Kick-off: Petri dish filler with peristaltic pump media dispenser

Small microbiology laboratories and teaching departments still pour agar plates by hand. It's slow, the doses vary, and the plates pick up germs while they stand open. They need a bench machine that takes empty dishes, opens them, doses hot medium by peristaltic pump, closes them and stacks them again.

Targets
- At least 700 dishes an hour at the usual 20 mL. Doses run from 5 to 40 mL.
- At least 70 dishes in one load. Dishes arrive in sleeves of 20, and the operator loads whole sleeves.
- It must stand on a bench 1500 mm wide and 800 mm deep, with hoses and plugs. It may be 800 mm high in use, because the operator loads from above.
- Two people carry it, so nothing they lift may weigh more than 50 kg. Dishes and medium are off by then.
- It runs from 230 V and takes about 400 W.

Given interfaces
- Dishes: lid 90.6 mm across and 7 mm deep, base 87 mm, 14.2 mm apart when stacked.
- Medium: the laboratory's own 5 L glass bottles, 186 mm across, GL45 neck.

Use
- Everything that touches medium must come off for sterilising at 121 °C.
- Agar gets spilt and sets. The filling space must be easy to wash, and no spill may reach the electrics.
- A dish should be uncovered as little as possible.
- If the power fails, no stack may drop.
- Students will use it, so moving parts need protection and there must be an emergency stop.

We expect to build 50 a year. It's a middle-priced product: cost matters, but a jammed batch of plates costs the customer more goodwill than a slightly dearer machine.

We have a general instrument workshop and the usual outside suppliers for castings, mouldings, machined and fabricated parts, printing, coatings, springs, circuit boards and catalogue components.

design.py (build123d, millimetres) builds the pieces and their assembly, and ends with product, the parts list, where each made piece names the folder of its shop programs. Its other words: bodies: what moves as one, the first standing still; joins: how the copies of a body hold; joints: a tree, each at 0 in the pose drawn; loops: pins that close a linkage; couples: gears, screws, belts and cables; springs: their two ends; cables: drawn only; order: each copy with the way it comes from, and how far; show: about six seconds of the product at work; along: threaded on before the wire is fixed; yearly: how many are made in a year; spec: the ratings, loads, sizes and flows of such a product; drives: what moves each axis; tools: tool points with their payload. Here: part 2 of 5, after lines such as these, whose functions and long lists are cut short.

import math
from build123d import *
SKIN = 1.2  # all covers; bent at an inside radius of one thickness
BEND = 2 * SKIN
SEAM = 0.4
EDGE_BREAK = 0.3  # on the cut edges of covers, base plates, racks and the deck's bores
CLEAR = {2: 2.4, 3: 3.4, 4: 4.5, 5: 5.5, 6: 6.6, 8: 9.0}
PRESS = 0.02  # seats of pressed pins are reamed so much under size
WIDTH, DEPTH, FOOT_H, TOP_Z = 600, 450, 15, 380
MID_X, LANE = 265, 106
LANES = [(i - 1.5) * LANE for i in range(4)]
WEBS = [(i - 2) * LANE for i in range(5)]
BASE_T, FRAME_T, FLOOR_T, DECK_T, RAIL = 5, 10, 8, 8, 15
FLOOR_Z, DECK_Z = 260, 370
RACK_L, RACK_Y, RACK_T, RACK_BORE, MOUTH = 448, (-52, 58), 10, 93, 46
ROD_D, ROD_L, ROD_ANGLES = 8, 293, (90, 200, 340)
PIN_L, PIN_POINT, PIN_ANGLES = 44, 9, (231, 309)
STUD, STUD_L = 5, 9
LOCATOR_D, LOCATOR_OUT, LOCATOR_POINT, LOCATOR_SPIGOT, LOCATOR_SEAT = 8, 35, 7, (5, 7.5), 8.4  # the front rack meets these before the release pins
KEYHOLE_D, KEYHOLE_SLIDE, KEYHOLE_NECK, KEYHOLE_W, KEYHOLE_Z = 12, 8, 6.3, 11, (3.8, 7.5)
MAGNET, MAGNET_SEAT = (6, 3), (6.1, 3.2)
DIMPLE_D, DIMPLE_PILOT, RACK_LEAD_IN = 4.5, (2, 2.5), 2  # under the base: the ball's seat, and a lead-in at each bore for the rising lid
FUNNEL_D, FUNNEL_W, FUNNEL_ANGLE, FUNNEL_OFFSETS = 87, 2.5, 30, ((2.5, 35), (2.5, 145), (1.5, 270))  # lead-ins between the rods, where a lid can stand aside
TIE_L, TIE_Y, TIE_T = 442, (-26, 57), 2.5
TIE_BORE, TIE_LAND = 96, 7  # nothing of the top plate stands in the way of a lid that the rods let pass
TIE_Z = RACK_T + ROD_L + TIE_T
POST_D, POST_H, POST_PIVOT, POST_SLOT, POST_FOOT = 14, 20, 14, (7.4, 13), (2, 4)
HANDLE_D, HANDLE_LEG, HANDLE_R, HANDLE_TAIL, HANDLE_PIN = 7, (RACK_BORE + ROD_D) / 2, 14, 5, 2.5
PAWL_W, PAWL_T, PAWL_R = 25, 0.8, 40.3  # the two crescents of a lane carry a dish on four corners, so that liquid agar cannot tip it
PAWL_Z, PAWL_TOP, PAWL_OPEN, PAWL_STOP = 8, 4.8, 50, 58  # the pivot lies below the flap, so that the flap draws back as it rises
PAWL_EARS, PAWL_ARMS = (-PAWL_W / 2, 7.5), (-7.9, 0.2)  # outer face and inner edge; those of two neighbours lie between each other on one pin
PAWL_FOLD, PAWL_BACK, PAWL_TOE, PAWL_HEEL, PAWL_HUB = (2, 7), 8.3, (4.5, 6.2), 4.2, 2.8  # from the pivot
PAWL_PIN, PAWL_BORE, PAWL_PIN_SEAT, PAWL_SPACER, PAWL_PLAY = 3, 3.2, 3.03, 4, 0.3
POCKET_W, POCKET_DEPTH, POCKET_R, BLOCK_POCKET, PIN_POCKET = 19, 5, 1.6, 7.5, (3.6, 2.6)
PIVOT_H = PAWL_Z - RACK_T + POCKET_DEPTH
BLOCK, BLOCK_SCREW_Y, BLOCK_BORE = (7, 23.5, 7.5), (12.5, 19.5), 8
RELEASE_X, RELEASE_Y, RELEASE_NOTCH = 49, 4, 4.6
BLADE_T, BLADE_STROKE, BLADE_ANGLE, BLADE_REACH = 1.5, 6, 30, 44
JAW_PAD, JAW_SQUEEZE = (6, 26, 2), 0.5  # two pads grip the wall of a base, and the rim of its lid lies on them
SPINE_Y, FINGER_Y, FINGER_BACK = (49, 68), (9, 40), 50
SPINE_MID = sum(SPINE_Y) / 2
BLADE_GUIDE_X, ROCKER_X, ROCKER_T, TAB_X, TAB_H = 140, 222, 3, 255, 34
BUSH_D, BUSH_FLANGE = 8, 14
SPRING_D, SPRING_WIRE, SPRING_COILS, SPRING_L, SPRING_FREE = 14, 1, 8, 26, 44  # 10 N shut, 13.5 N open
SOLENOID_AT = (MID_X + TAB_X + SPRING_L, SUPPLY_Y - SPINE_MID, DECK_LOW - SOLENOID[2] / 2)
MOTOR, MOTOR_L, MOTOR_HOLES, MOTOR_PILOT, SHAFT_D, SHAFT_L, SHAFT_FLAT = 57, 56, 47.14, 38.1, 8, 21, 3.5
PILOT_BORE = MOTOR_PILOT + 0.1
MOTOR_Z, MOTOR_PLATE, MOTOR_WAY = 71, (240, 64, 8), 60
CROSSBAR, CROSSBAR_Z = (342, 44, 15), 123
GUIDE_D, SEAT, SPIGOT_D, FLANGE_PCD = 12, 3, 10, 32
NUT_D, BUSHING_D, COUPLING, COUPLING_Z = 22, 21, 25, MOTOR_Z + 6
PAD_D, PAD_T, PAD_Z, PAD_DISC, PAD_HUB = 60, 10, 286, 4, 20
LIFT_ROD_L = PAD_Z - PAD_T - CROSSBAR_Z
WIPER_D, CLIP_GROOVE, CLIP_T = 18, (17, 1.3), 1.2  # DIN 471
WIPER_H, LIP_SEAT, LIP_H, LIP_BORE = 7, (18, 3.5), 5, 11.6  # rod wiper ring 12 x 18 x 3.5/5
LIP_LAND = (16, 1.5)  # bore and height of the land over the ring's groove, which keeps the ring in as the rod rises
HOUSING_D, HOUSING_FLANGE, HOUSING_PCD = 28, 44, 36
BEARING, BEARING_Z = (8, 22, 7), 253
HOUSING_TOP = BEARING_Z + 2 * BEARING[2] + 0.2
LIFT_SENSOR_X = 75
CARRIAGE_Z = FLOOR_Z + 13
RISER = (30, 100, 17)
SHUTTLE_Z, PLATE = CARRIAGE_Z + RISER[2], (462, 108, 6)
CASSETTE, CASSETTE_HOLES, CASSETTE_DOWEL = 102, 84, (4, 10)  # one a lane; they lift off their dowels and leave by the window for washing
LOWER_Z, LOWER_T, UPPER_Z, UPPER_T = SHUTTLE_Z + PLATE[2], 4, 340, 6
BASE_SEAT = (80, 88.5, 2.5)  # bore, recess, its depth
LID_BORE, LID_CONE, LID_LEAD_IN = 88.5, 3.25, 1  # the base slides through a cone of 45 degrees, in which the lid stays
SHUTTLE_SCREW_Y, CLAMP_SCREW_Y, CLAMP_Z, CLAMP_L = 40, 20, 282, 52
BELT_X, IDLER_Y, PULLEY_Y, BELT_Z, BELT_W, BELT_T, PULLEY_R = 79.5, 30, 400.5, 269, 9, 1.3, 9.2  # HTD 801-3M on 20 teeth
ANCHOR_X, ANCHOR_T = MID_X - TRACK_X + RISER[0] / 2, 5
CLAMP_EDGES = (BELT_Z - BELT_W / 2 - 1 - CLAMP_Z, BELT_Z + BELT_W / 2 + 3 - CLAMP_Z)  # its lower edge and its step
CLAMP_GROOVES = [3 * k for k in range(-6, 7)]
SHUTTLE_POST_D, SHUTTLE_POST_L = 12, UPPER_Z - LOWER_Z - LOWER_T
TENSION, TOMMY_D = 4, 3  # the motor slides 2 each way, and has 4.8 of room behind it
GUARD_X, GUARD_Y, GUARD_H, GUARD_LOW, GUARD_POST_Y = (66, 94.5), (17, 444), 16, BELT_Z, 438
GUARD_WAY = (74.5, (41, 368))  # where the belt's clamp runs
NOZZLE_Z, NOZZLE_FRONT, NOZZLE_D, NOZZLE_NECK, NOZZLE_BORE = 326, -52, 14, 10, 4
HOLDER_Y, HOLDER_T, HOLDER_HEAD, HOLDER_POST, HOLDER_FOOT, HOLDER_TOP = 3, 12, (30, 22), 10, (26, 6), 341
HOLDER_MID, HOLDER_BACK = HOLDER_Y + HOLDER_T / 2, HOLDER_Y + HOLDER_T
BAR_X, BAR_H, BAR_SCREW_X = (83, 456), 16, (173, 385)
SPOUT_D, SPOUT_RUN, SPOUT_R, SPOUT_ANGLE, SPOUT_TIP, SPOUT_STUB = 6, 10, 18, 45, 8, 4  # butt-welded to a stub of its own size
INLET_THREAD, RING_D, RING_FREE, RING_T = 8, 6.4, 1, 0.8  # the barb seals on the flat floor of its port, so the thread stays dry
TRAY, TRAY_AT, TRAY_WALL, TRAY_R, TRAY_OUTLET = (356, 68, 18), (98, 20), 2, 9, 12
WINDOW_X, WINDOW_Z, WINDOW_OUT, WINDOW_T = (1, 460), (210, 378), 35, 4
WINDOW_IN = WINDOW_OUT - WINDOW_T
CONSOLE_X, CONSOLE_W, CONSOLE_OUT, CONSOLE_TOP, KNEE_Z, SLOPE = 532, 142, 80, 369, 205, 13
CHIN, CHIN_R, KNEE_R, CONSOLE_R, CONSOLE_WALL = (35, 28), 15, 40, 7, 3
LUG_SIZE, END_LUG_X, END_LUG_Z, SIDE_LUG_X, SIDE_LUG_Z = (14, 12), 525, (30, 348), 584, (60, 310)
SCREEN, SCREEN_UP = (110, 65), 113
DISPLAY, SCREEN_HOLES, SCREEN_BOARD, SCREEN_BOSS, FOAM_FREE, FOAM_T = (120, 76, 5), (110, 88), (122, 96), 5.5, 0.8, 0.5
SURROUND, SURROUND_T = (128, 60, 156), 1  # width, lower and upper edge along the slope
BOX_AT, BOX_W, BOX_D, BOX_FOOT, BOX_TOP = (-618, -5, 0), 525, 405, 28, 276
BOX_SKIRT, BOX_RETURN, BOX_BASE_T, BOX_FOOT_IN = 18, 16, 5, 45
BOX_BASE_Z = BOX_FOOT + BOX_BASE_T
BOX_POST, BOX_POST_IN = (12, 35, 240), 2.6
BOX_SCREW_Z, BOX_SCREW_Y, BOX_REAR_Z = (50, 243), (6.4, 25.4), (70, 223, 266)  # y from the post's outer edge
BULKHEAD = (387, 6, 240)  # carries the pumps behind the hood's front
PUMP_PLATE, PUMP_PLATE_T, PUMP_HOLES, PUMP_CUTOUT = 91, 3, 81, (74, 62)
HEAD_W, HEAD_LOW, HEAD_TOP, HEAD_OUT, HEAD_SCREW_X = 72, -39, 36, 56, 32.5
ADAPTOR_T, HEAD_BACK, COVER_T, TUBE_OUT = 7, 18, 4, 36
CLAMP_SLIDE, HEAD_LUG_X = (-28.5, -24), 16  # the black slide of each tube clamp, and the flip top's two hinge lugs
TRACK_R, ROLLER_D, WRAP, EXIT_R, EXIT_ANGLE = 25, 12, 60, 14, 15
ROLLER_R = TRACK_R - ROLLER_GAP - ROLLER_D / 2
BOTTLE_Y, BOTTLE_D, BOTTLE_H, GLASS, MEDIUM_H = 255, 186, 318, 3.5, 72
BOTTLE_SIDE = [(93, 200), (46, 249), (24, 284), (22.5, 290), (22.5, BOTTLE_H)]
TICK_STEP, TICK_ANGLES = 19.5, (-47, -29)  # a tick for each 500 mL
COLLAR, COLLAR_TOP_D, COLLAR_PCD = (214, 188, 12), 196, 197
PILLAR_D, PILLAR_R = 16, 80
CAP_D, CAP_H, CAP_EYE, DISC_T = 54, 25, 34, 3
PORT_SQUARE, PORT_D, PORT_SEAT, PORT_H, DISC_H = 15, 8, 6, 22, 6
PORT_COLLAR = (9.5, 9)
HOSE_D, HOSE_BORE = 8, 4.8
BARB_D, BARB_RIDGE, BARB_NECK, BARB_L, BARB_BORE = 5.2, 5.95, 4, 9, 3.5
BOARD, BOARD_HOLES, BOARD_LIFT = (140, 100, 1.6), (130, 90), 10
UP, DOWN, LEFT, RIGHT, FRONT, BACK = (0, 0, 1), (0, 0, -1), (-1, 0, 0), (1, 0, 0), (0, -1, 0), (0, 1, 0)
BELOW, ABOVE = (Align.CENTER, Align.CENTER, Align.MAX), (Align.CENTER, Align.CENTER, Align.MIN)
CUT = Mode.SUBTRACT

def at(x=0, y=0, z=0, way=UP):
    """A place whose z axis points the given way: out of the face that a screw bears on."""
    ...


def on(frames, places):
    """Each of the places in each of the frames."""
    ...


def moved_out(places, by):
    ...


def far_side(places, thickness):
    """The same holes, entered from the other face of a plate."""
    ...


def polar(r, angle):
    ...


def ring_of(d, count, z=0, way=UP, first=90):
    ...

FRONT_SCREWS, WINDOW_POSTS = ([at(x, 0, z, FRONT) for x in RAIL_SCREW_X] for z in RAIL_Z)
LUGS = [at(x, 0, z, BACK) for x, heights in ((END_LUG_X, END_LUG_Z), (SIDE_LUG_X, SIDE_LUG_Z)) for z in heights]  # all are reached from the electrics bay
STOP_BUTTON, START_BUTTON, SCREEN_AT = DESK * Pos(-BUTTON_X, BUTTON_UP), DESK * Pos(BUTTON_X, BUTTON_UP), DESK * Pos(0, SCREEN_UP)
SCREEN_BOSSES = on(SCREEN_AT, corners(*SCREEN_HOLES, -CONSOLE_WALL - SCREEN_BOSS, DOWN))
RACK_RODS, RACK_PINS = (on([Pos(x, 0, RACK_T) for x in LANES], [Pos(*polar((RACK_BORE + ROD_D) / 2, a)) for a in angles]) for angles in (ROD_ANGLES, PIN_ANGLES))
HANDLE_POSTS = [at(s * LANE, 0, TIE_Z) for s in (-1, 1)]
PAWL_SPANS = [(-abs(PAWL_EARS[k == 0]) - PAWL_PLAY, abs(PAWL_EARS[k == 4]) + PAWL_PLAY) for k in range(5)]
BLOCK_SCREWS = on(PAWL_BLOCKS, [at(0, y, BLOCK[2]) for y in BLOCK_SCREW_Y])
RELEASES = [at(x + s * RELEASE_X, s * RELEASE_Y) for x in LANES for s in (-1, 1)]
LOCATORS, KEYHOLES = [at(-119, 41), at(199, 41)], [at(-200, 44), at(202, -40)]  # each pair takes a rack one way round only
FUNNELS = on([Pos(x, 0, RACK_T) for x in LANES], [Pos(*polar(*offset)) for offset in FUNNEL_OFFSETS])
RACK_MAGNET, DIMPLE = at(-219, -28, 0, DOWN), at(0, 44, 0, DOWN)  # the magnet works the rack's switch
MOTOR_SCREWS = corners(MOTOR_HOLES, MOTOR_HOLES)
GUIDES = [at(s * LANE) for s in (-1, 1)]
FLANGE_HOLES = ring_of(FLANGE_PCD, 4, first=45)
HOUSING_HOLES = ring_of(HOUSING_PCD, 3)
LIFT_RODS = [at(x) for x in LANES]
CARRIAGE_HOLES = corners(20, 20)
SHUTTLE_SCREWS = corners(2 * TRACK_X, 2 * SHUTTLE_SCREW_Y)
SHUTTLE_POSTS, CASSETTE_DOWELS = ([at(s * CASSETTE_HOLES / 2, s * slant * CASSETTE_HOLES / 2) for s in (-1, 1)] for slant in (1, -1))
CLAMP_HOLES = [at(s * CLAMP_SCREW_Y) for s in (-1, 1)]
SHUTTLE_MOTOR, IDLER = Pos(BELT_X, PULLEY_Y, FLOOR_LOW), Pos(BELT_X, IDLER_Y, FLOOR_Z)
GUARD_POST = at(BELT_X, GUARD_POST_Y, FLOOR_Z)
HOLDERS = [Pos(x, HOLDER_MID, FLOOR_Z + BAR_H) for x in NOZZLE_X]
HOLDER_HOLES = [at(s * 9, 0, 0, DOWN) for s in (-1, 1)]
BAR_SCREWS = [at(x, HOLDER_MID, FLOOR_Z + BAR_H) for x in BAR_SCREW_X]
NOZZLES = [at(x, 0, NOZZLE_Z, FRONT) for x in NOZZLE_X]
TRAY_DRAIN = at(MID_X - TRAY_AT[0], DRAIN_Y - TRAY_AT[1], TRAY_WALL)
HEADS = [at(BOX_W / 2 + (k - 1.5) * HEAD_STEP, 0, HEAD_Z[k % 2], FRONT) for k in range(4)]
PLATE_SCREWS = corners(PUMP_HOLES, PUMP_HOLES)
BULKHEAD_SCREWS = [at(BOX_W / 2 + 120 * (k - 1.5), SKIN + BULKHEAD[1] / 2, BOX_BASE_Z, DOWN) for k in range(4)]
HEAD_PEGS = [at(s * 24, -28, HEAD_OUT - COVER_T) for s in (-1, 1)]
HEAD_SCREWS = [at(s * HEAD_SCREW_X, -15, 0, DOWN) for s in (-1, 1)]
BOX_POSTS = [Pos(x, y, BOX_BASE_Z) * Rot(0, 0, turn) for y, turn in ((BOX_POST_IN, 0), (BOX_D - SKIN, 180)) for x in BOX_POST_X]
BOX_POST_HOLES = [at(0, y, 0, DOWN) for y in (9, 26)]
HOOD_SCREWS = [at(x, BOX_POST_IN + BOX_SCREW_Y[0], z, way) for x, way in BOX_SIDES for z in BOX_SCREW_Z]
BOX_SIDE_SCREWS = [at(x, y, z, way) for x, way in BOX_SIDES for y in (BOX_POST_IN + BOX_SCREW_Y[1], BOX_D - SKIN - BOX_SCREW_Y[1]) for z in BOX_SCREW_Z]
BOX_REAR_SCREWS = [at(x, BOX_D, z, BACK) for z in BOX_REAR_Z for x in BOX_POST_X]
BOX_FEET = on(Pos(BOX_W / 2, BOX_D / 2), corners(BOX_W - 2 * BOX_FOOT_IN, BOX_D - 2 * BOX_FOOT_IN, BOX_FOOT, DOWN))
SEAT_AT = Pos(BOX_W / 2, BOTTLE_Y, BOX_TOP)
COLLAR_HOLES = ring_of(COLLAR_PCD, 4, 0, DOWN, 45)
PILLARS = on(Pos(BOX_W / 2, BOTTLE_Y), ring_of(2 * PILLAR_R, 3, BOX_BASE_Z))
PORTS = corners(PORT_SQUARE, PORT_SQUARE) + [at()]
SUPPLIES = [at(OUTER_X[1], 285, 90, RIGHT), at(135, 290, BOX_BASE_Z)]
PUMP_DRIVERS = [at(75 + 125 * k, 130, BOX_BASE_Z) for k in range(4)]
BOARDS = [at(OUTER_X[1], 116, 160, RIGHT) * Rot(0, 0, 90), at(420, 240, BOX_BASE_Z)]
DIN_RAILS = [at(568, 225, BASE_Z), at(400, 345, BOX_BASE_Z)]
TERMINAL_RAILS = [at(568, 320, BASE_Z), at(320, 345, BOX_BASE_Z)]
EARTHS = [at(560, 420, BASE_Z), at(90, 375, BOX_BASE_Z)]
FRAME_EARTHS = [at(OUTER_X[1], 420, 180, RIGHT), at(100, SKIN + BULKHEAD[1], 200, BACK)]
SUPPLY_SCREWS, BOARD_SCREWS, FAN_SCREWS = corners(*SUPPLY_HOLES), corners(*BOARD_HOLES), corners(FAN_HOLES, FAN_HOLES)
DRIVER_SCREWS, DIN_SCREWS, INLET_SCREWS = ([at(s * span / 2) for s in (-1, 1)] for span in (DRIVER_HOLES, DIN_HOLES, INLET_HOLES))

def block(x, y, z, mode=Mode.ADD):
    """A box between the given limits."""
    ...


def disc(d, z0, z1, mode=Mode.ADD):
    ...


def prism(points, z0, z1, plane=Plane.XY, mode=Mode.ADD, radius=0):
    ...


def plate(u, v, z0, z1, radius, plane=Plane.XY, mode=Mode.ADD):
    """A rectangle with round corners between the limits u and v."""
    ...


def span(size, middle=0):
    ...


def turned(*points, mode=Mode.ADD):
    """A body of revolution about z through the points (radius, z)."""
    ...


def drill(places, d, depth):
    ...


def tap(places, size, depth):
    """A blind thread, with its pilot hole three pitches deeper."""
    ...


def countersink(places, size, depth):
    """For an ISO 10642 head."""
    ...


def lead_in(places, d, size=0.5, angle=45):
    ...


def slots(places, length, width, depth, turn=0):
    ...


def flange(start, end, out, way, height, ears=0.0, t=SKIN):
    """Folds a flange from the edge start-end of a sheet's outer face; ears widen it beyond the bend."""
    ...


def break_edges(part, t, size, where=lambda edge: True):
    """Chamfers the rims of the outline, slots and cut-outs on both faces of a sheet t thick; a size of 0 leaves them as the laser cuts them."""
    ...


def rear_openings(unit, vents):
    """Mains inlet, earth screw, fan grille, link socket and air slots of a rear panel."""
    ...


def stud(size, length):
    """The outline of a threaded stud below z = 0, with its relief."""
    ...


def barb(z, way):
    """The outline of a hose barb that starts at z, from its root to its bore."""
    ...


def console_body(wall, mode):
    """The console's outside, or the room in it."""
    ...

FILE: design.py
def make_console():
    with BuildPart() as p:
        console_body(0, Mode.ADD)
        console_body(CONSOLE_WALL, CUT)
        width, depth = LUG_SIZE
        for z in ((FOOT_H + 1, END_LUG_Z[0] + width / 2), (END_LUG_Z[1] - width / 2, CONSOLE_TOP - 1)):
            block(span(width, END_LUG_X), (-depth, 0), z)
        for z in SIDE_LUG_Z:
            block((SIDE_LUG_X - width / 2, CONSOLE_X + CONSOLE_W / 2 - 1), (-depth, 0), span(width, z))
        with Locations(*SCREEN_BOSSES):
            Cylinder(4.5, SCREEN_BOSS + 1, align=BELOW)
        drill(LUGS, 5, 10)
        drill(SCREEN_BOSSES, 4, 6.5)
        plate(span(SCREEN[0]), span(SCREEN[1]), -CONSOLE_WALL - 0.5, 1, 1.5, Plane(SCREEN_AT), CUT)
        drill(moved_out([STOP_BUTTON], 1), 22.5, CONSOLE_WALL + 2)
        drill(moved_out([START_BUTTON], 1), 16.5, CONSOLE_WALL + 2)
    return p.part


def make_screen_surround():
    half, low, high = SURROUND[0] / 2, SURROUND[1] - SCREEN_UP, SURROUND[2] - SCREEN_UP
    with BuildPart() as p:
        prism([(-half, low + 4), (-13, low + 4), (-8, low), (half, low), (half, high), (-half, high)], 0, SURROUND_T, radius=4)
        plate(span(SCREEN[0]), span(SCREEN[1]), 0, SURROUND_T, 1.5, mode=CUT)
    return p.part


def make_window_pane():
    with BuildPart() as p:
        block(WINDOW_X, (-WINDOW_OUT, -WINDOW_IN), WINDOW_Z)
        drill(moved_out(NOZZLES, WINDOW_OUT), NOZZLE_D + 4, WINDOW_T)
        drill(moved_out(WINDOW_POSTS, WINDOW_OUT), 7.5, WINDOW_T)
    return p.part


def make_window_cheek():
    with BuildPart() as p:
        block((0, WINDOW_T), (-WINDOW_IN, 0), WINDOW_Z)
    return p.part


def make_window_ledge():
    with BuildPart() as p:
        block((WINDOW_X[0] + WINDOW_T, WINDOW_X[1] - WINDOW_T), (-WINDOW_IN, 0), (0, WINDOW_T))
    return p.part


def make_window_post():
    with BuildPart() as p:
        turned(*stud(5, 12), (5.5, 0), (6, 0.5), (6, WINDOW_IN - 0.5), (5.5, WINDOW_IN), (0, WINDOW_IN))
        tap([at(0, 0, WINDOW_IN)], 6, 13)
        drill([at(6, 0, 7, RIGHT)], TOMMY_D, 12)  # for a tommy bar
    return p.part


def make_window_washer():
    with BuildPart() as p:
        turned((CLEAR[6] / 2, 0), (9, 0), (9, 4), (7.5, 6), (5.5, 6), (5.5, 1.5), (CLEAR[6] / 2, 1.5))
    return p.part


# ---------------------------------------------------------------- racks


def pawl_pockets(front, rear):
    """Width and ends of the pockets in a web: for the pawls' ears, their block and the end of their pin."""
    return (POCKET_W, (front, rear)), (BLOCK_POCKET, (front, rear + BLOCK[1] + 2)), (PIN_POCKET[0], (front - PIN_POCKET[1], rear))


def make_rack_base():
    with BuildPart() as p:
        with BuildSketch() as outline:
            with Locations((0, sum(RACK_Y) / 2)):
                Rectangle(RACK_L, RACK_Y[1] - RACK_Y[0])
            with Locations(*[(x, 0) for x in LANES]):
                Circle(RACK_BORE / 2, mode=CUT)
                Rectangle(MOUTH, RACK_BORE, align=(Align.CENTER, Align.MAX), mode=CUT)
            fillet([v for v in outline.vertices() if v.Y < RACK_Y[0] + 1 or v.Y > RACK_Y[1] - 1], 6)
        extrude(amount=RACK_T)
        break_edges(p.part, RACK_T, EDGE_BREAK)
        slots(moved_out(RELEASES, RACK_T), 5, RELEASE_NOTCH, RACK_T)
        for q in RELEASES:
            inward = -math.copysign(4, q.position.Y)
            block(sorted((q.position.X, q.position.X + inward)), span(RELEASE_NOTCH, q.position.Y), (0, RACK_T), CUT)
        for x, (front, rear) in zip(WEBS, PAWL_SPANS):
            for width, y in pawl_pockets(front, rear):
                plate(span(width, x), y, RACK_T - POCKET_DEPTH, RACK_T, POCKET_R, mode=CUT)
                with BuildSketch(Plane((x, sum(y) / 2, RACK_T))) as mouth:
                    RectangleRounded(width + 2 * EDGE_BREAK, y[1] - y[0] + 2 * EDGE_BREAK, POCKET_R + EDGE_BREAK)
                extrude(mouth.sketch, -EDGE_BREAK, taper=45, mode=CUT)
        floors = p.edges().filter_by(GeomType.CIRCLE).filter_by_position(Axis.Z, *span(0.1, RACK_T - POCKET_DEPTH))
        chamfer([e for e in floors if e.radius > RACK_BORE / 2 - 1], EDGE_BREAK)  # where the pockets open into the bores
        drill(RACK_RODS + RACK_PINS, STUD, RACK_T)
        lead_in(FUNNELS, FUNNEL_D, FUNNEL_W, FUNNEL_ANGLE)
        drill(far_side(LOCATORS, 0), LOCATOR_SEAT, RACK_T)
        lead_in(far_side(LOCATORS, 0), LOCATOR_SEAT, 1)
        lead_in(far_side(LIFT_RODS, 0), RACK_BORE, RACK_LEAD_IN)
        drill([RACK_MAGNET], *MAGNET_SEAT)
        drill([DIMPLE], *DIMPLE_PILOT)
        lead_in([DIMPLE], DIMPLE_PILOT[0], (DIMPLE_D - DIMPLE_PILOT[0]) / 2)
        entries, (lip, roof) = far_side(on(KEYHOLES, [Pos(KEYHOLE_SLIDE, 0)]), 0), KEYHOLE_Z
        drill(entries, KEYHOLE_D, roof)
        lead_in(entries, KEYHOLE_D, 1)
        for width, top, depth in ((KEYHOLE_NECK, lip, lip), (KEYHOLE_W, roof, roof - lip)):
            slots(on(KEYHOLES, [Pos(KEYHOLE_SLIDE / 2, 0, top)]), KEYHOLE_SLIDE + width, width, depth)
        drill(moved_out(BLOCK_SCREWS, -BLOCK[2]), 3, RACK_T - POCKET_DEPTH)
    return p.part


def make_rack_rod():
    r = ROD_D / 2
    with BuildPart() as p:
        turned(*stud(STUD, STUD_L), (r - 0.3, 0), (r, 0.3), (r, ROD_L - 0.3), (r - 0.3, ROD_L), (0, ROD_L))
        tap([at(0, 0, ROD_L)], 3, 7.5)
    return p.part


def make_rack_pin():
    r = ROD_D / 2
    with BuildPart() as p:
        turned(*stud(STUD, STUD_L), (r - 0.3, 0), (r, 0.3), (r, PIN_L - PIN_POINT), (1.2, PIN_L), (0, PIN_L))
    return p.part


def make_rack_dowel():
    """z = 0 bears on the deck."""
    r, spigot, length = LOCATOR_D / 2, LOCATOR_SPIGOT[0] / 2, LOCATOR_SPIGOT[1]
    with BuildPart() as p:
        turned((0, -length), (spigot - 0.4, -length), (spigot, 0.4 - length), (spigot, 0), (r - 0.3, 0), (r, 0.3), (r, LOCATOR_OUT - LOCATOR_POINT), (1.2, LOCATOR_OUT), (0, LOCATOR_OUT))
    return p.part


def make_rack_top(edge=EDGE_BREAK):
    with BuildPart() as p:
        with BuildSketch() as outline:
            with Locations((0, sum(TIE_Y) / 2)):
                Rectangle(TIE_L, TIE_Y[1] - TIE_Y[0])
            with Locations(*[(x, 0) for x in LANES]):
                Circle(TIE_BORE / 2, mode=CUT)
            fillet([v for v in outline.vertices() if v.Y < TIE_Y[0] + 0.1 or v.Y > TIE_Y[1] - 0.1], 2)
        extrude(amount=TIE_T)
        break_edges(p.part, TIE_T, edge)
        with BuildPart(mode=Mode.PRIVATE) as land:
            disc(TIE_LAND, 0, TIE_T)
            if edge:
                chamfer(land.edges().filter_by(GeomType.CIRCLE), edge)
        with Locations(*moved_out(RACK_RODS, -RACK_T)):
            add(land.part)
        drill(moved_out(RACK_RODS, TIE_T - RACK_T), CLEAR[3], TIE_T)
        drill(moved_out(HANDLE_POSTS, TIE_T - TIE_Z), CLEAR[4], TIE_T)
    return p.part


def make_handle_post():
    r, (width, depth) = POST_D / 2, POST_SLOT
    with BuildPart() as p:
        turned((0, 0), (r - POST_FOOT[0], 0), (r, POST_FOOT[1]), (r, POST_H - 0.5), (r - 0.5, POST_H), (0, POST_H))
        block(span(width), span(POST_D), (POST_H - depth, POST_H), CUT)
        drill([at(0, 0, 0, DOWN)], 4, POST_H - depth)
        drill([at(r, 0, POST_PIVOT, RIGHT)], HANDLE_PIN - PRESS, POST_D)
    return p.part


def make_handle():
    with BuildPart() as p:
        with BuildLine() as path:
            FilletPolyline((-LANE, -HANDLE_TAIL), (-LANE, HANDLE_LEG), (LANE, HANDLE_LEG), (LANE, -HANDLE_TAIL), radius=HANDLE_R)
        with BuildSketch(Plane((-LANE, -HANDLE_TAIL, 0), z_dir=BACK)):
            Circle(HANDLE_D / 2)
        sweep(path=path.wire())
        drill([at(LANE + HANDLE_D, 0, 0, RIGHT)], HANDLE_PIN + 0.2, 2 * (LANE + HANDLE_D))
    return p.part


def make_pawl():
    """A flap toward -x on two folded ears. Their toes lie on the pocket's floor, and their heels meet it at PAWL_STOP."""
    t, (near, far), under = PAWL_T, PAWL_FOLD, PAWL_TOP - PAWL_T
    heel, fold = PAWL_STOP - math.degrees(math.asin(PIVOT_H / PAWL_HEEL)), PAWL_TOP - 2 * t
    with BuildPart() as p:
        with BuildSketch(Plane.XY.offset(under)) as crescent:
            with Locations((-PAWL_BACK, 0)):
                Rectangle(PAWL_W / 2, PAWL_W, align=(Align.MAX, Align.CENTER))
            with Locations((-LANE / 2, 0)):
                Circle(PAWL_R, mode=CUT)
            fillet(crescent.vertices().group_by(Axis.X)[0], 0.8)
        extrude(amount=t)
        for ear, arm, way in zip(PAWL_EARS, PAWL_ARMS, (-1, 1)):
            root = ear - way * 2 * t
            block((-far, -near), sorted((arm, root)), (under, PAWL_TOP))
            block((-PAWL_BACK, -far), sorted((arm, root - way * t / 2)), (under, PAWL_TOP))
            flange((-far, root, PAWL_TOP), (-near, root, PAWL_TOP), (0, way, 0), DOWN, 3 * t, t=t)
            with BuildSketch(Plane.XZ.offset(-ear)) as side:
                Circle(PAWL_HUB)
                Polygon((-far, fold), (-far, fold - t), (-PAWL_TOE[1], -PIVOT_H), (-PAWL_TOE[0], -PIVOT_H), polar(PAWL_HUB, 260), polar(PAWL_HUB, heel - 48),
                        polar(PAWL_HEEL, heel), polar(PAWL_HUB, heel + 48), (-near, PAWL_HUB - 0.4), (-near, fold), align=None)
                Circle(PAWL_BORE / 2, mode=CUT)
            extrude(side.sketch, t, dir=(0, -way, 0))
    return p.part


def make_pawl_block():
    with BuildPart() as p:
        plate(span(BLOCK[0]), (0, BLOCK[1]), 0, BLOCK[2], 1)
        drill([at(0, y, BLOCK[2]) for y in BLOCK_SCREW_Y], CLEAR[3], BLOCK[2])
        drill([at(0, 0, PIVOT_H, FRONT)], PAWL_PIN_SEAT, BLOCK_BORE)
    return p.part


# ---------------------------------------------------------------- escapement


def blade_edge(lane):
    """The ends of a finger's edge, as the blade stands when shut."""
    cos, sin = polar(1, BLADE_ANGLE)
    return [(lane + (BLADE_REACH - y * sin) / cos, -y) for y in FINGER_Y]


def blade_finger(lane):
    tip, heel = blade_edge(lane)
    neck = Vector(*heel) + Vector(*polar(5, -BLADE_ANGLE))
    return [(lane + FINGER_BACK, -SPINE_Y[0]), (lane + FINGER_BACK, tip[1]), tip, heel, (neck.X, neck.Y), (neck.X, -SPINE_Y[0])]


def blade(x, rocker_x):
    """A spine in front of the row with a finger in each lane; it opens toward +x."""
    block(x, (-SPINE_Y[1], -SPINE_Y[0]), (0, BLADE_T))
    for lane in LANES:
        prism(blade_finger(lane), 0, BLADE_T)
    slots([at(s * BLADE_GUIDE_X - BLADE_STROKE / 2, -SPINE_MID, BLADE_T) for s in (-1, 1)], BUSH_D + 0.2 + BLADE_STROKE, BUSH_D + 0.2, BLADE_T)
    slots([at(rocker_x, -SPINE_MID, BLADE_T)], 7, 3.2, BLADE_T, 90)


def make_front_blade():
    end = TAB_X - 2 * BLADE_T
    with BuildPart() as p:
        blade((-BLADE_GUIDE_X - 25, end), ROCKER_X)
        flange((end, -SPINE_Y[1], BLADE_T), (end, -SPINE_Y[0], BLADE_T), RIGHT, DOWN, TAB_H, t=BLADE_T)
        drill([at(TAB_X, -SPINE_MID, SOLENOID_AT[2] - DECK_Z, RIGHT)], CLEAR[4], BLADE_T)
    return p.part


def make_rear_blade():
    with BuildPart() as p:
        blade((-ROCKER_X - 8, LANES[-1] + FINGER_BACK), -ROCKER_X)
    return p.part


def make_jaw_pad():
    """x = 0 is its gripping face, drawn free."""
    width, length, t = JAW_PAD
    with BuildPart() as p:
        block((0, width), span(length), (0, t))
    return p.part


def make_rocker():
    with BuildPart() as p:
        with BuildSketch():
            SlotCenterToCenter(2 * SPINE_MID, 10, rotation=90)
            Circle(8)
        extrude(amount=ROCKER_T)
        drill([at(0, 0, ROCKER_T)], BUSH_D, ROCKER_T)
        drill([at(0, s * SPINE_MID, ROCKER_T) for s in (-1, 1)], 3 - PRESS, ROCKER_T)
    return p.part


def bush(height):
    turned((CLEAR[4] / 2, 0), (BUSH_D / 2 - 0.33, 0), (BUSH_D / 2 - 0.03, 0.3), (BUSH_D / 2 - 0.03, height), (BUSH_FLANGE / 2, height), (BUSH_FLANGE / 2, height + 1.2), (CLEAR[4] / 2, height + 1.2))


def make_blade_bush():
    with BuildPart() as p:
        bush(BLADE_T + 0.3)
    return p.part


def make_rocker_bush():
    with BuildPart() as p:
        bush(BLADE_T + ROCKER_T + 0.3)
    return p.part


def make_return_spring():
    with BuildPart() as p:
        disc(SPRING_D, 0, SPRING_L)
        disc(SPRING_D - 2 * SPRING_WIRE, 0, SPRING_L, CUT)
    return p.part


# ---------------------------------------------------------------- lifts


def make_motor_plate():
    length, width, t = MOTOR_PLATE
    with BuildPart() as p:
        prism([(-length / 2, -14), (-40, -width / 2), (40, -width / 2), (length / 2, -14), (length / 2, 14), (40, width / 2), (-40, width / 2), (-length / 2, 14)], -t, 0, radius=6)
        drill([at()], PILOT_BORE, t)
        drill(MOTOR_SCREWS, CLEAR[4], t)
        drill(GUIDES, CLEAR[6], t)
        drill(GUIDES, GUIDE_D, SEAT)
        lead_in(GUIDES, GUIDE_D)
        drill([at(LIFT_SENSOR_X)], 8, t)
    return p.part


def make_crossbar():
    length, width, t = CROSSBAR
    with BuildPart() as p:
        plate(span(length), span(width), -t, 0, 6)
        drill([at()], NUT_D + 0.5, t)
        drill(GUIDES, BUSHING_D, t)
        lead_in(GUIDES, BUSHING_D)
        drill(on(GUIDES + [at()], FLANGE_HOLES), 4, t)
        drill(LIFT_RODS, CLEAR[6], t)
        drill(LIFT_RODS, SPIGOT_D, SEAT + 0.5)
        lead_in(LIFT_RODS, SPIGOT_D, 0.3)
    return p.part


def make_lift_rod():
    r, s = GUIDE_D / 2, SPIGOT_D / 2 - 0.02
    half = [(s - 0.4, -SEAT), (s, 0.4 - SEAT), (s, 0), (r - 0.3, 0), (r, 0.3)]
    with BuildPart() as p:
        turned((0, -SEAT), *half, *[(u, LIFT_ROD_L - z) for u, z in reversed(half)], (0, LIFT_ROD_L + SEAT))
        tap([at(0, 0, -SEAT, DOWN), at(0, 0, LIFT_ROD_L + SEAT)], 6, 15)
    return p.part


def make_lift_pad():
    r, hub = PAD_D / 2, PAD_HUB / 2
    with BuildPart() as p:
        turned((0, -PAD_T), (hub - 0.5, -PAD_T), (hub, 0.5 - PAD_T), (hub, -PAD_DISC - 1), (hub + 1, -PAD_DISC), (r - 0.5, -PAD_DISC), (r, 0.5 - PAD_DISC), (r, -1), (r - 1, 0), (0, 0))
        drill([at(0, 0, -PAD_T, DOWN)], SPIGOT_D, SEAT + 0.5)
        countersink([at()], 6, PAD_T)
    return p.part


def make_wiper():
    """Slips into the floor, is held by a circlip below it, and carries the lip that wipes the rod in a closed groove."""
    r, bore, root = WIPER_D / 2 - 0.03, GUIDE_D / 2 + 0.25, CLIP_GROOVE[0] / 2
    high = -FLOOR_T - 0.05
    low = high - CLIP_GROOVE[1]
    with BuildPart() as p:
        turned((bore, low - 2), (r - 0.5, low - 2), (r, low - 1.5), (r, low), (root, low), (root, high), (r, high), (r, 0), (13, 0), (13, WIPER_H - 2), (11, WIPER_H), (bore, WIPER_H))
        drill([at(0, 0, WIPER_H)], *LIP_LAND)
        lead_in([at(0, 0, WIPER_H)], LIP_LAND[0])
        drill([at(0, 0, WIPER_H - LIP_LAND[1])], *LIP_SEAT)
    return p.part


def make_bearing_housing():
    """z = 0 is the chamber floor's top."""
    r, seat, low, top = HOUSING_D / 2 - 0.02, BEARING[1] / 2, BEARING_Z - FLOOR_Z, HOUSING_TOP - FLOOR_Z
    with BuildPart() as p:
        turned((9.5, low - 2), (r - 0.5, low - 2), (r, low - 1.5), (r, 0), (HOUSING_FLANGE / 2, 0), (HOUSING_FLANGE / 2, top), (seat + 0.5, top), (seat, top - 0.5), (seat, low), (9.5, low))
        drill(moved_out(HOUSING_HOLES, top), CLEAR[3], top)
    return p.part


def make_bearing_cap():
    with BuildPart() as p:
        turned((9.5, 0), (HOUSING_FLANGE / 2, 0), (HOUSING_FLANGE / 2, 3), (12, 3), (12, 15), (11, 16), (0, 16), (0, 13), (9.5, 13))
        drill(moved_out(HOUSING_HOLES, 3), CLEAR[3], 3)
    return p.part


# ---------------------------------------------------------------- shuttle


def make_riser():
    w, length, h = RISER
    with BuildPart() as p:
        plate(span(w), span(length), 0, h, 3)
        drill(moved_out(CARRIAGE_HOLES, h), CLEAR[3], h)
        drill(moved_out(CARRIAGE_HOLES, h), 6.5, h - 9)
        drill([at(0, s * SHUTTLE_SCREW_Y, h) for s in (-1, 1)], 5, h)
        tap(on(at(w / 2, 0, CLAMP_Z - CARRIAGE_Z, RIGHT), CLAMP_HOLES), 3, 8)
    return p.part


def make_shuttle_frame():
    length, width, t = PLATE
    with BuildPart() as p:
        plate(span(length), span(width), 0, t, 6)
        drill(moved_out(LIFT_RODS, t), BASE_SEAT[0], t)
        countersink(moved_out(SHUTTLE_SCREWS, t), 5, t)
        drill(moved_out(on(LIFT_RODS, CASSETTE_DOWELS), t), CASSETTE_DOWEL[0] - PRESS, t)
    return p.part


def cassette_plate(bore, t):
    plate(span(CASSETTE), span(CASSETTE), 0, t, 6)
    seat = [at(0, 0, t)]
    drill(seat, bore, t)
    return seat


def make_lower_plate():
    bore, recess, depth = BASE_SEAT
    with BuildPart() as p:
        seat = cassette_plate(bore, LOWER_T)
        drill(seat, recess, depth)
        lead_in(seat, recess, 1)
        countersink(far_side(SHUTTLE_POSTS, 0), 4, LOWER_T)
        drill(far_side(CASSETTE_DOWELS, 0), CASSETTE_DOWEL[0] + 0.2, LOWER_T)
        lead_in(far_side(CASSETTE_DOWELS, 0), CASSETTE_DOWEL[0] + 0.2, 1)
    return p.part


def make_upper_plate():
    with BuildPart() as p:
        seat = cassette_plate(LID_BORE, UPPER_T)
        lead_in(seat, LID_BORE, LID_CONE)
        lead_in(far_side(seat, UPPER_T), LID_BORE, LID_LEAD_IN)
        countersink(moved_out(SHUTTLE_POSTS, UPPER_T), 4, UPPER_T)
    return p.part


def make_shuttle_post():
    r, h = SHUTTLE_POST_D / 2, SHUTTLE_POST_L
    with BuildPart() as p:
        turned((0, 0), (r - 0.5, 0), (r, 0.5), (r, h - 0.5), (r - 0.5, h), (0, h))
        tap([at(0, 0, 0, DOWN), at(0, 0, h)], 4, 10)
    return p.part


def make_belt_anchor():
    with BuildPart() as p:
        plate(span(CLAMP_L), (CLAMP_EDGES[0], 6), 0, ANCHOR_T, 3)
        drill(moved_out(CLAMP_HOLES, ANCHOR_T), CLEAR[3], ANCHOR_T)
    return p.part


def make_belt_clamp():
    """Its grooves take the belt's teeth; z = 0 bears on the anchor."""
    low, step = CLAMP_EDGES
    with BuildPart() as p:
        plate(span(CLAMP_L), (low, 6), 0, BELT_T + 3, 3)
        block(span(CLAMP_L), (low, step), (0, BELT_T), CUT)
        slots([at(x, low + 3, BELT_T + 1.2) for x in CLAMP_GROOVES], 16, 2, 1.2, 90)
        drill(moved_out(CLAMP_HOLES, BELT_T + 3), CLEAR[3], BELT_T + 3)
    return p.part


def make_belt_guard():
    """Keeps splashes and the lamp's light off the belt and its wheels."""
    (left, right), (edge, way), low = GUARD_X, GUARD_WAY, FLOOR_Z + GUARD_H
    with BuildPart() as p:
        block((left, right - BEND), GUARD_Y, (low, low + SKIN))
        plate((left - 10, edge), way, low, low + SKIN, 3, mode=CUT)
        flange((right - BEND, GUARD_Y[0], low + SKIN), (right - BEND, GUARD_Y[1], low + SKIN), RIGHT, DOWN, low + SKIN - GUARD_LOW)
        drill(moved_out([IDLER], GUARD_H + SKIN), CLEAR[5], SKIN)
        slots(moved_out([GUARD_POST], GUARD_H + SKIN), CLEAR[4] + 1, CLEAR[4], SKIN, 90)
    return p.part


# ---------------------------------------------------------------- nozzles and tray


def make_nozzle_bar():
    with BuildPart() as p:
        block(BAR_X, (HOLDER_Y, HOLDER_BACK), (FLOOR_Z, FLOOR_Z + BAR_H))
        drill(BAR_SCREWS, CLEAR[4], BAR_H)
        countersink(moved_out(on(HOLDERS, HOLDER_HOLES), BAR_H), 3, BAR_H)
    return p.part


def make_nozzle_holder():
    top, axis = HOLDER_TOP - FLOOR_Z - BAR_H, NOZZLE_Z - FLOOR_Z - BAR_H
    with BuildPart() as p:
        with BuildSketch(Plane.XZ) as face:
            Rectangle(*HOLDER_FOOT, align=(Align.CENTER, Align.MIN))
            Rectangle(HOLDER_POST, top, align=(Align.CENTER, Align.MIN))
            with Locations((0, top)):
                Rectangle(HOLDER_HEAD[0], HOLDER_HEAD[1] + 2, align=(Align.CENTER, Align.MAX))
            fillet([v for v in face.vertices() if abs(v.X) < HOLDER_POST], 3.2)
            with Locations((0, top)):
                SlotCenterToCenter(2 * (top - axis), NOZZLE_NECK, rotation=90, mode=CUT)
        extrude(amount=HOLDER_T / 2, both=True)
        drill(HOLDER_HOLES, 3, HOLDER_FOOT[1] + 2)
        drill([at(HOLDER_HEAD[0] / 2, 0, axis, RIGHT)], 4, HOLDER_HEAD[0] / 2)
    return p.part


def make_nozzle_body():
    """z points to the front; z = 0 is the front panel's face."""
    r, neck, front, back = NOZZLE_D / 2, NOZZLE_NECK / 2 - 0.03, -NOZZLE_FRONT, -HOLDER_BACK - 0.1
    end = back - 2 - SPOUT_STUB
    with BuildPart() as p:
        turned((0, end), (SPOUT_D / 2, end), (SPOUT_D / 2, back - 2), (r, back - 2), (r, back), (neck, back), (neck, 0.1 - HOLDER_Y), (r, 0.1 - HOLDER_Y), (r, front - 7), (r + 1, front - 6), (r + 1, front - 0.5), (r + 0.5, front), (0, front))
        drill([at(0, 0, front)], NOZZLE_BORE, front - end)
        tap([at(0, 0, front)], 8, INLET_THREAD)
    return p.part


def make_spout():
    """Runs along +y from the nozzle's stub, and bends down over the dish."""
    corner = SPOUT_R * math.tan(math.radians(SPOUT_ANGLE / 2))
    knee = Vector(0, SPOUT_RUN + corner, 0)
    with BuildPart() as p:
        with BuildLine() as path:
            FilletPolyline((0, 0, 0), knee, knee + Vector(0, *polar(SPOUT_TIP + corner, -SPOUT_ANGLE)), radius=SPOUT_R)
        with BuildSketch(Plane.XZ):
            Circle(SPOUT_D / 2)
            Circle(SPOUT_D / 2 - 1, mode=CUT)
        sweep(path=path.wire())
    return p.part


def make_waste_tray():
    """Catches the priming dose and leads it to the drain."""
    length, width, h = TRAY
    with BuildPart() as p:
        plate((0, length), (0, width), 0, h, TRAY_R)
        plate((TRAY_WALL, length - TRAY_WALL), (TRAY_WALL, width - TRAY_WALL), TRAY_WALL, h, TRAY_R - TRAY_WALL, mode=CUT)
        drill([TRAY_DRAIN], TRAY_OUTLET, TRAY_WALL)
    return p.part

# ---------------------------------------------------------------- pump box


def make_pump_hood(edge=EDGE_BREAK):
    x, y, knee = (BEND, BOX_W - BEND), (BEND, BOX_D - BEND), BOX_TOP - BOX_SKIRT
    with BuildPart() as p:
        block(x, y, (BOX_TOP - SKIN, BOX_TOP))
        flange((x[0], y[0], BOX_TOP), (x[1], y[0], BOX_TOP), FRONT, DOWN, BOX_TOP - BOX_FOOT)
        flange((x[0], y[1], BOX_TOP), (x[1], y[1], BOX_TOP), BACK, DOWN, BOX_SKIRT, ears=SKIN - SEAM)
        for u, out in zip(x, (LEFT, RIGHT)):
            flange((u, y[0], BOX_TOP), (u, y[1], BOX_TOP), out, DOWN, BOX_SKIRT, ears=SKIN - SEAM)
            flange((u, 0, BOX_FOOT), (u, 0, knee - SEAM), out, BACK, BOX_RETURN)
        for head in HEADS:
            plate(span(PUMP_CUTOUT[0]), span(PUMP_CUTOUT[1]), -SKIN, 0, 3, Plane(head), CUT)
        drill(on(HEADS, PLATE_SCREWS), CLEAR[4], SKIN)
        drill(HOOD_SCREWS + far_side(on(SEAT_AT, COLLAR_HOLES), 0), CLEAR[3], SKIN)
        drill(BOX_REAR_SCREWS[4:], CLEAR[4], SKIN)
        break_edges(p.part, SKIN, edge, lambda e: e.center().Z < (BOX_TOP - BEND - SEAM if e.center().Y > SKIN + SEAM / 2 else knee))  # all but the reliefs in the corners
    return p.part


def make_pump_bulkhead():
    """Stands on the base; the pump plates clamp the hood's front to it."""
    length, t, h = BULKHEAD
    heads = moved_out(HEADS, -SKIN)
    with BuildPart() as p:
        plate(span(length, BOX_W / 2), (BOX_BASE_Z, BOX_BASE_Z + h), -SKIN - t, -SKIN, 3, Plane.XZ)
        for head in heads:
            plate(span(PUMP_CUTOUT[0]), span(PUMP_CUTOUT[1]), -t, 0, 3, Plane(head), CUT)
        drill(on(heads, PLATE_SCREWS) + [FRAME_EARTHS[1]], 4, t)
        tap(BULKHEAD_SCREWS, 3, 8)
    return p.part


def make_pump_side(edge=EDGE_BREAK):
    with BuildPart() as p:
        block((0, SKIN), (BOX_RETURN + SEAM, BOX_D), (BOX_FOOT, BOX_TOP - BOX_SKIRT - 1))
        drill(BOX_SIDE_SCREWS[:4], CLEAR[4], SKIN)
        break_edges(p.part, SKIN, edge)
    return p.part


def make_pump_rear(edge=EDGE_BREAK):
    with BuildPart() as p:
        block((SKIN + SEAM, BOX_W - SKIN - SEAM), (BOX_D - SKIN, BOX_D), (BOX_FOOT, BOX_TOP - BOX_SKIRT - 1))
        drill(BOX_REAR_SCREWS[:4], CLEAR[4], SKIN)
        rear_openings(1, [at(x + 12 * k, BOX_D, 90, BACK) for x in (160, BOX_W - 160) for k in range(-3, 4)])
        break_edges(p.part, SKIN, edge)
    return p.part


def make_pump_base(edge=EDGE_BREAK):
    with BuildPart() as p:
        plate((1.5, BOX_W - 1.5), (1.5, BOX_D - 1.5), BOX_FOOT, BOX_BASE_Z, 3)
        slots([at(BOX_W / 2 + 20 * k, 50, BOX_BASE_Z) for k in range(-9, 10)], 50, 8, BOX_BASE_T, 90)
        drill(moved_out(on(BOX_POSTS, BOX_POST_HOLES), BOX_BASE_T) + on(SUPPLIES[1], SUPPLY_SCREWS) + PILLARS, CLEAR[4], BOX_BASE_T)
        drill(BOX_FEET, CLEAR[8], BOX_BASE_T)
        drill(moved_out(BULKHEAD_SCREWS, BOX_BASE_T), CLEAR[3], BOX_BASE_T)
        drill(on(PUMP_DRIVERS, DRIVER_SCREWS) + on([DIN_RAILS[1], TERMINAL_RAILS[1]], DIN_SCREWS) + [EARTHS[1]], 4, BOX_BASE_T)
        drill(on(BOARDS[1], BOARD_SCREWS), 3, BOX_BASE_T)
        break_edges(p.part, BOX_BASE_T, edge)
    return p.part


def make_pump_post():
    w, d, h = BOX_POST
    with BuildPart() as p:
        block(span(w), (0, d), (0, h))
        for y, size in zip(BOX_SCREW_Y, (3, 4)):
            drill([at(w / 2, y, z - BOX_BASE_Z, RIGHT) for z in BOX_SCREW_Z], size, w)
        tap(BOX_POST_HOLES, 4, 9.5)
        tap([at(0, 0, z - BOX_BASE_Z, FRONT) for z in BOX_REAR_Z], 4, 10)
    return p.part


def make_bottle_pillar():
    """Leads the bottle's weight to the base."""
    with BuildPart() as p:
        disc(PILLAR_D, 0, BOX_TOP - SKIN - BOX_BASE_Z)
        tap([at(0, 0, 0, DOWN)], 4, 10)
    return p.part


def make_pump_plate():
    with BuildPart() as p:
        plate(span(PUMP_PLATE), span(PUMP_PLATE), -PUMP_PLATE_T, 0, 4)
        drill([at()], MOTOR_PILOT + 0.3, PUMP_PLATE_T)
        drill(PLATE_SCREWS + MOTOR_SCREWS, CLEAR[4], PUMP_PLATE_T)
        drill(far_side(HEAD_SCREWS, 0), CLEAR[3], PUMP_PLATE_T)
    return p.part


def make_bottle_collar():
    outer, inner, h = COLLAR[0] / 2, COLLAR[1] / 2, COLLAR[2]
    with BuildPart() as p:
        turned((inner, 0), (outer, 0), (outer, 4), (COLLAR_TOP_D / 2, h), (inner + 1, h), (inner, h - 1))
        tap(COLLAR_HOLES, 3, 6)
    return p.part


def make_cap_disc():
    """Is clamped on the GL45 neck by the open cap."""
    with BuildPart() as p:
        turned((0, 0), (21.5, 0), (21.5, DISC_T), (CAP_EYE / 2 - 0.3, DISC_T), (CAP_EYE / 2 - 0.3, DISC_H - 0.5), (CAP_EYE / 2 - 0.8, DISC_H), (0, DISC_H))
        drill(moved_out(PORTS, DISC_H), PORT_SEAT, DISC_H)
    return p.part


def make_cap_port():
    """z = 0 bears on the disc."""
    collar, waist = PORT_COLLAR[0] / 2, PORT_H - PORT_COLLAR[1]
    with BuildPart() as p:
        turned(*reversed(barb(-DISC_H - 1, -1)), (BARB_RIDGE / 2, -DISC_H - 1), (BARB_RIDGE / 2, 0), (PORT_D / 2, 0), (PORT_D / 2, waist), (collar, waist), (collar, PORT_H), *barb(PORT_H, 1))
    return p.part


def make_control_board():
    with BuildPart() as p:
        plate(span(BOARD[0]), span(BOARD[1]), 0, BOARD[2], 3)
        drill(moved_out(BOARD_SCREWS, BOARD[2]), 3.2, BOARD[2])
    return p.part


# ---------------------------------------------------------------- bought: pump head (z points out of the box, y is up)


def tube_arch():
    """The pump tube's way through the head, from the crown to the right: on the track, through the bend, at the clamp."""
    r = TRACK_R - HOSE_D / 2
    leave = Vector(*polar(r, 90 - WRAP))
    centre = Vector(*polar(r + EXIT_R, 90 - WRAP))
    straight = centre + Vector(*polar(EXIT_R, 270 - EXIT_ANGLE))
    clamp = straight + Vector(*polar((HEAD_W / 2 + 2 - straight.X) / math.cos(math.radians(EXIT_ANGLE)), -EXIT_ANGLE))
    return leave, centre + Vector(*polar(EXIT_R, 270 - (WRAP + EXIT_ANGLE) / 2)), straight, clamp


def arch_edges(z):
    right = [Vector(v.X, v.Y, z) for v in tube_arch()]
    left = [Vector(-v.X, v.Y, z) for v in right]
    crown = Vector(0, TRACK_R - HOSE_D / 2, z)
    return [Edge.make_line(left[3], left[2]), Edge.make_three_point_arc(*left[2::-1]), Edge.make_three_point_arc(left[0], crown, right[0]),
            Edge.make_three_point_arc(*right[:3]), Edge.make_line(right[2], right[3])]


def head_room():
    """Cuts the rotor's room and the tube's way."""
    disc(2 * TRACK_R + 0.1, HEAD_BACK + 1, HEAD_OUT - 8, CUT)
    with BuildSketch(Plane.XY.offset(TUBE_OUT)) as way:
        add(Face(Wire(arch_edges(0)).offset_2d(HOSE_D / 2 + 0.02)))
    extrude(way.sketch, HOSE_D / 2 + 0.2, both=True, mode=CUT)


def head_face(z0, z1, grow=0.0, mode=Mode.ADD):
    """The outline of the black front: round below, arched above."""
    half = HEAD_W / 2 + grow
    with BuildSketch(Plane.XY.offset(z0)) as face:
        with BuildLine():
            Polyline((-half, 3 + grow), (-half, HEAD_LOW), (half, HEAD_LOW), (half, 3 + grow))
            ThreePointArc((half, 3 + grow), (0, 14 + grow), (-half, 3 + grow))
        make_face()
        fillet(face.vertices().group_by(Axis.Y)[0], 13)
    extrude(face.sketch, z1 - z0, dir=UP, mode=mode)


def make_head_adaptor():
    with BuildPart() as p:
        plate(span(HEAD_W + 4), (HEAD_LOW + 2, HEAD_TOP + 1), 0, ADAPTOR_T, 8)
        disc(18, 0, ADAPTOR_T, CUT)
        drill(far_side(MOTOR_SCREWS, 0), 9, 3)
        for s in (-1, 1):
            block(span(3, s * (HEAD_W / 2 - 0.4)), CLAMP_SLIDE, (ADAPTOR_T, HEAD_OUT - COVER_T - 0.2))
        drill(HEAD_SCREWS, 3, ADAPTOR_T - 1)
        with Locations(*moved_out(HEAD_PEGS, ADAPTOR_T + COVER_T - HEAD_OUT)):
            Cylinder(2, 5, align=ABOVE)
    return p.part


def flip_top():
    back = HEAD_BACK + 0.4
    plate(span(HEAD_W), (2.4, 20), back, HEAD_OUT, 1)
    plate(span(HEAD_W - 5), (18, 30), back, HEAD_OUT - 3, 1)
    with Locations(at(0, 24.5, HEAD_OUT - 2.5, RIGHT)):  # the finger's groove under the lip
        Cylinder(4.2, HEAD_W, mode=CUT)
    with BuildPart(mode=Mode.PRIVATE) as lip:
        with BuildSketch(Plane.XZ.offset(-29)):
            with BuildLine():
                Polyline((-35, HEAD_OUT - 4), (-35, back), (35, back), (35, HEAD_OUT - 4))
                ThreePointArc((35, HEAD_OUT - 4), (0, HEAD_OUT + 1), (-35, HEAD_OUT - 4))
            make_face()
        extrude(amount=HEAD_TOP - 29, dir=BACK)
        prism([(HEAD_TOP, back + 8), (31, HEAD_OUT + 2), (HEAD_TOP + 1, HEAD_OUT + 2), (HEAD_TOP + 1, back + 8)], -40, 40, Plane.YZ, CUT)
    add(lip.part)
    for s in (-1, 1):
        block(span(0.8, s * 29), (33.5, HEAD_TOP), (back, back + 18), CUT)
    head_face(HEAD_OUT - COVER_T, HEAD_OUT, 0.3, CUT)


def make_head_body():
    """With its flip top shut."""
    with BuildPart() as p:
        flip_top()
        with BuildSketch(Plane.XY.offset(ADAPTOR_T)) as section:
            with Locations((0, HEAD_LOW + 1)):
                Rectangle(HEAD_W, 1 - HEAD_LOW, align=(Align.CENTER, Align.MIN))
            fillet(section.vertices().group_by(Axis.Y)[0], 12)
        extrude(amount=HEAD_OUT - COVER_T - ADAPTOR_T)
        block(span(HEAD_W), (0, HEAD_TOP), (ADAPTOR_T, HEAD_BACK))
        for s in (-1, 1):  # seams of the sliding tube clamps and of the flip top
            for z in (TUBE_OUT - 11, TUBE_OUT + 10):
                block(span(2, s * HEAD_W / 2), (-24, 2), (z, z + 1), CUT)
            block(span(4, s * HEAD_W / 2), span(4.7, sum(CLAMP_SLIDE) / 2), (ADAPTOR_T, HEAD_OUT), CUT)
            for y, z in ((-14, (TUBE_OUT - 11, TUBE_OUT + 10)), (14, (HEAD_BACK + 1, TUBE_OUT + 10)), (20, (ADAPTOR_T, HEAD_BACK))):
                block(span(1.2, s * HEAD_W / 2), span(0.6, y), z, CUT)
            block(span(2, s * HEAD_LUG_X), (HEAD_TOP, HEAD_TOP + 1), (ADAPTOR_T, ADAPTOR_T + 4))
        block(span(HEAD_W - 16), (0, 30), (HEAD_BACK, HEAD_BACK + 1))
        disc(16.2, ADAPTOR_T, HEAD_BACK + 1, CUT)
        drill(HEAD_PEGS, 4, 6)
        drill(far_side(HEAD_PEGS, HEAD_OUT - COVER_T - ADAPTOR_T), 4, 6)
        head_room()
    return p.part


def make_head_front():
    with BuildPart() as p:
        head_face(HEAD_OUT - COVER_T, HEAD_OUT)
        fillet(p.faces().sort_by(Axis.Z)[-1].edges(), 1.5)
        plate(span(34), (-32, -19), HEAD_OUT - 0.8, HEAD_OUT, 1, mode=CUT)
        with Locations(*HEAD_PEGS):
            Cylinder(2, 5, align=BELOW)
    return p.part


def make_head_rotor():
    """Three rollers between two cheeks."""
    low, high = HEAD_BACK + 2, HEAD_OUT - 9
    with BuildPart() as p:
        disc(16, 2, high)
        disc(40, low, low + 2)
        disc(40, high - 2, high)
        with Locations(*ring_of(2 * ROLLER_R, 3, low + 2, first=90 + WRAP)):
            Cylinder(ROLLER_D / 2, high - low - 4, align=ABOVE)
        shaft(2, SHAFT_L - PUMP_PLATE_T + 1, 3, CUT)
    return p.part


# ---------------------------------------------------------------- bought: bottle, hoses and dishes


def bottle_body(wall, mode):
    r = BOTTLE_D / 2 - wall
    with BuildSketch(Plane.XZ) as section:
        Polygon((0, wall), (r, wall), *[(u - wall, z - wall / 3 * (z < BOTTLE_H)) for u, z in BOTTLE_SIDE], (0, BOTTLE_H), align=None)
        fillet([v for v in section.vertices() if v.X > r - 1], 14 - wall)
        fillet([v for v in section.vertices() if 35 < v.X < 50], 60)
    revolve(section.sketch, Axis.Z, mode=mode)


def make_bottle():
    with BuildPart() as p:
        bottle_body(0, Mode.ADD)
        turned((21, 290), (24, 291), (24, 295), (21, 296))
        bottle_body(GLASS, CUT)
        with BuildSketch(Plane.XZ.rotated((0, 0, TICK_ANGLES[0]))) as ticks:
            with Locations(*[(BOTTLE_D / 2, GLASS + k * TICK_STEP) for k in range(1, 10)]):
                Rectangle(0.6, 0.8)
        revolve(ticks.sketch.faces(), Axis.Z, TICK_ANGLES[1] - TICK_ANGLES[0], mode=CUT)
    return p.part


def make_medium():
    with BuildPart() as p:
        bottle_body(GLASS, Mode.ADD)
        disc(BOTTLE_D, MEDIUM_H, BOTTLE_H, CUT)
        for way in DIP_WAYS:
            drill([at(*way[-1][:2], MEDIUM_H)], HOSE_D + 0.2, MEDIUM_H)
    return p.part
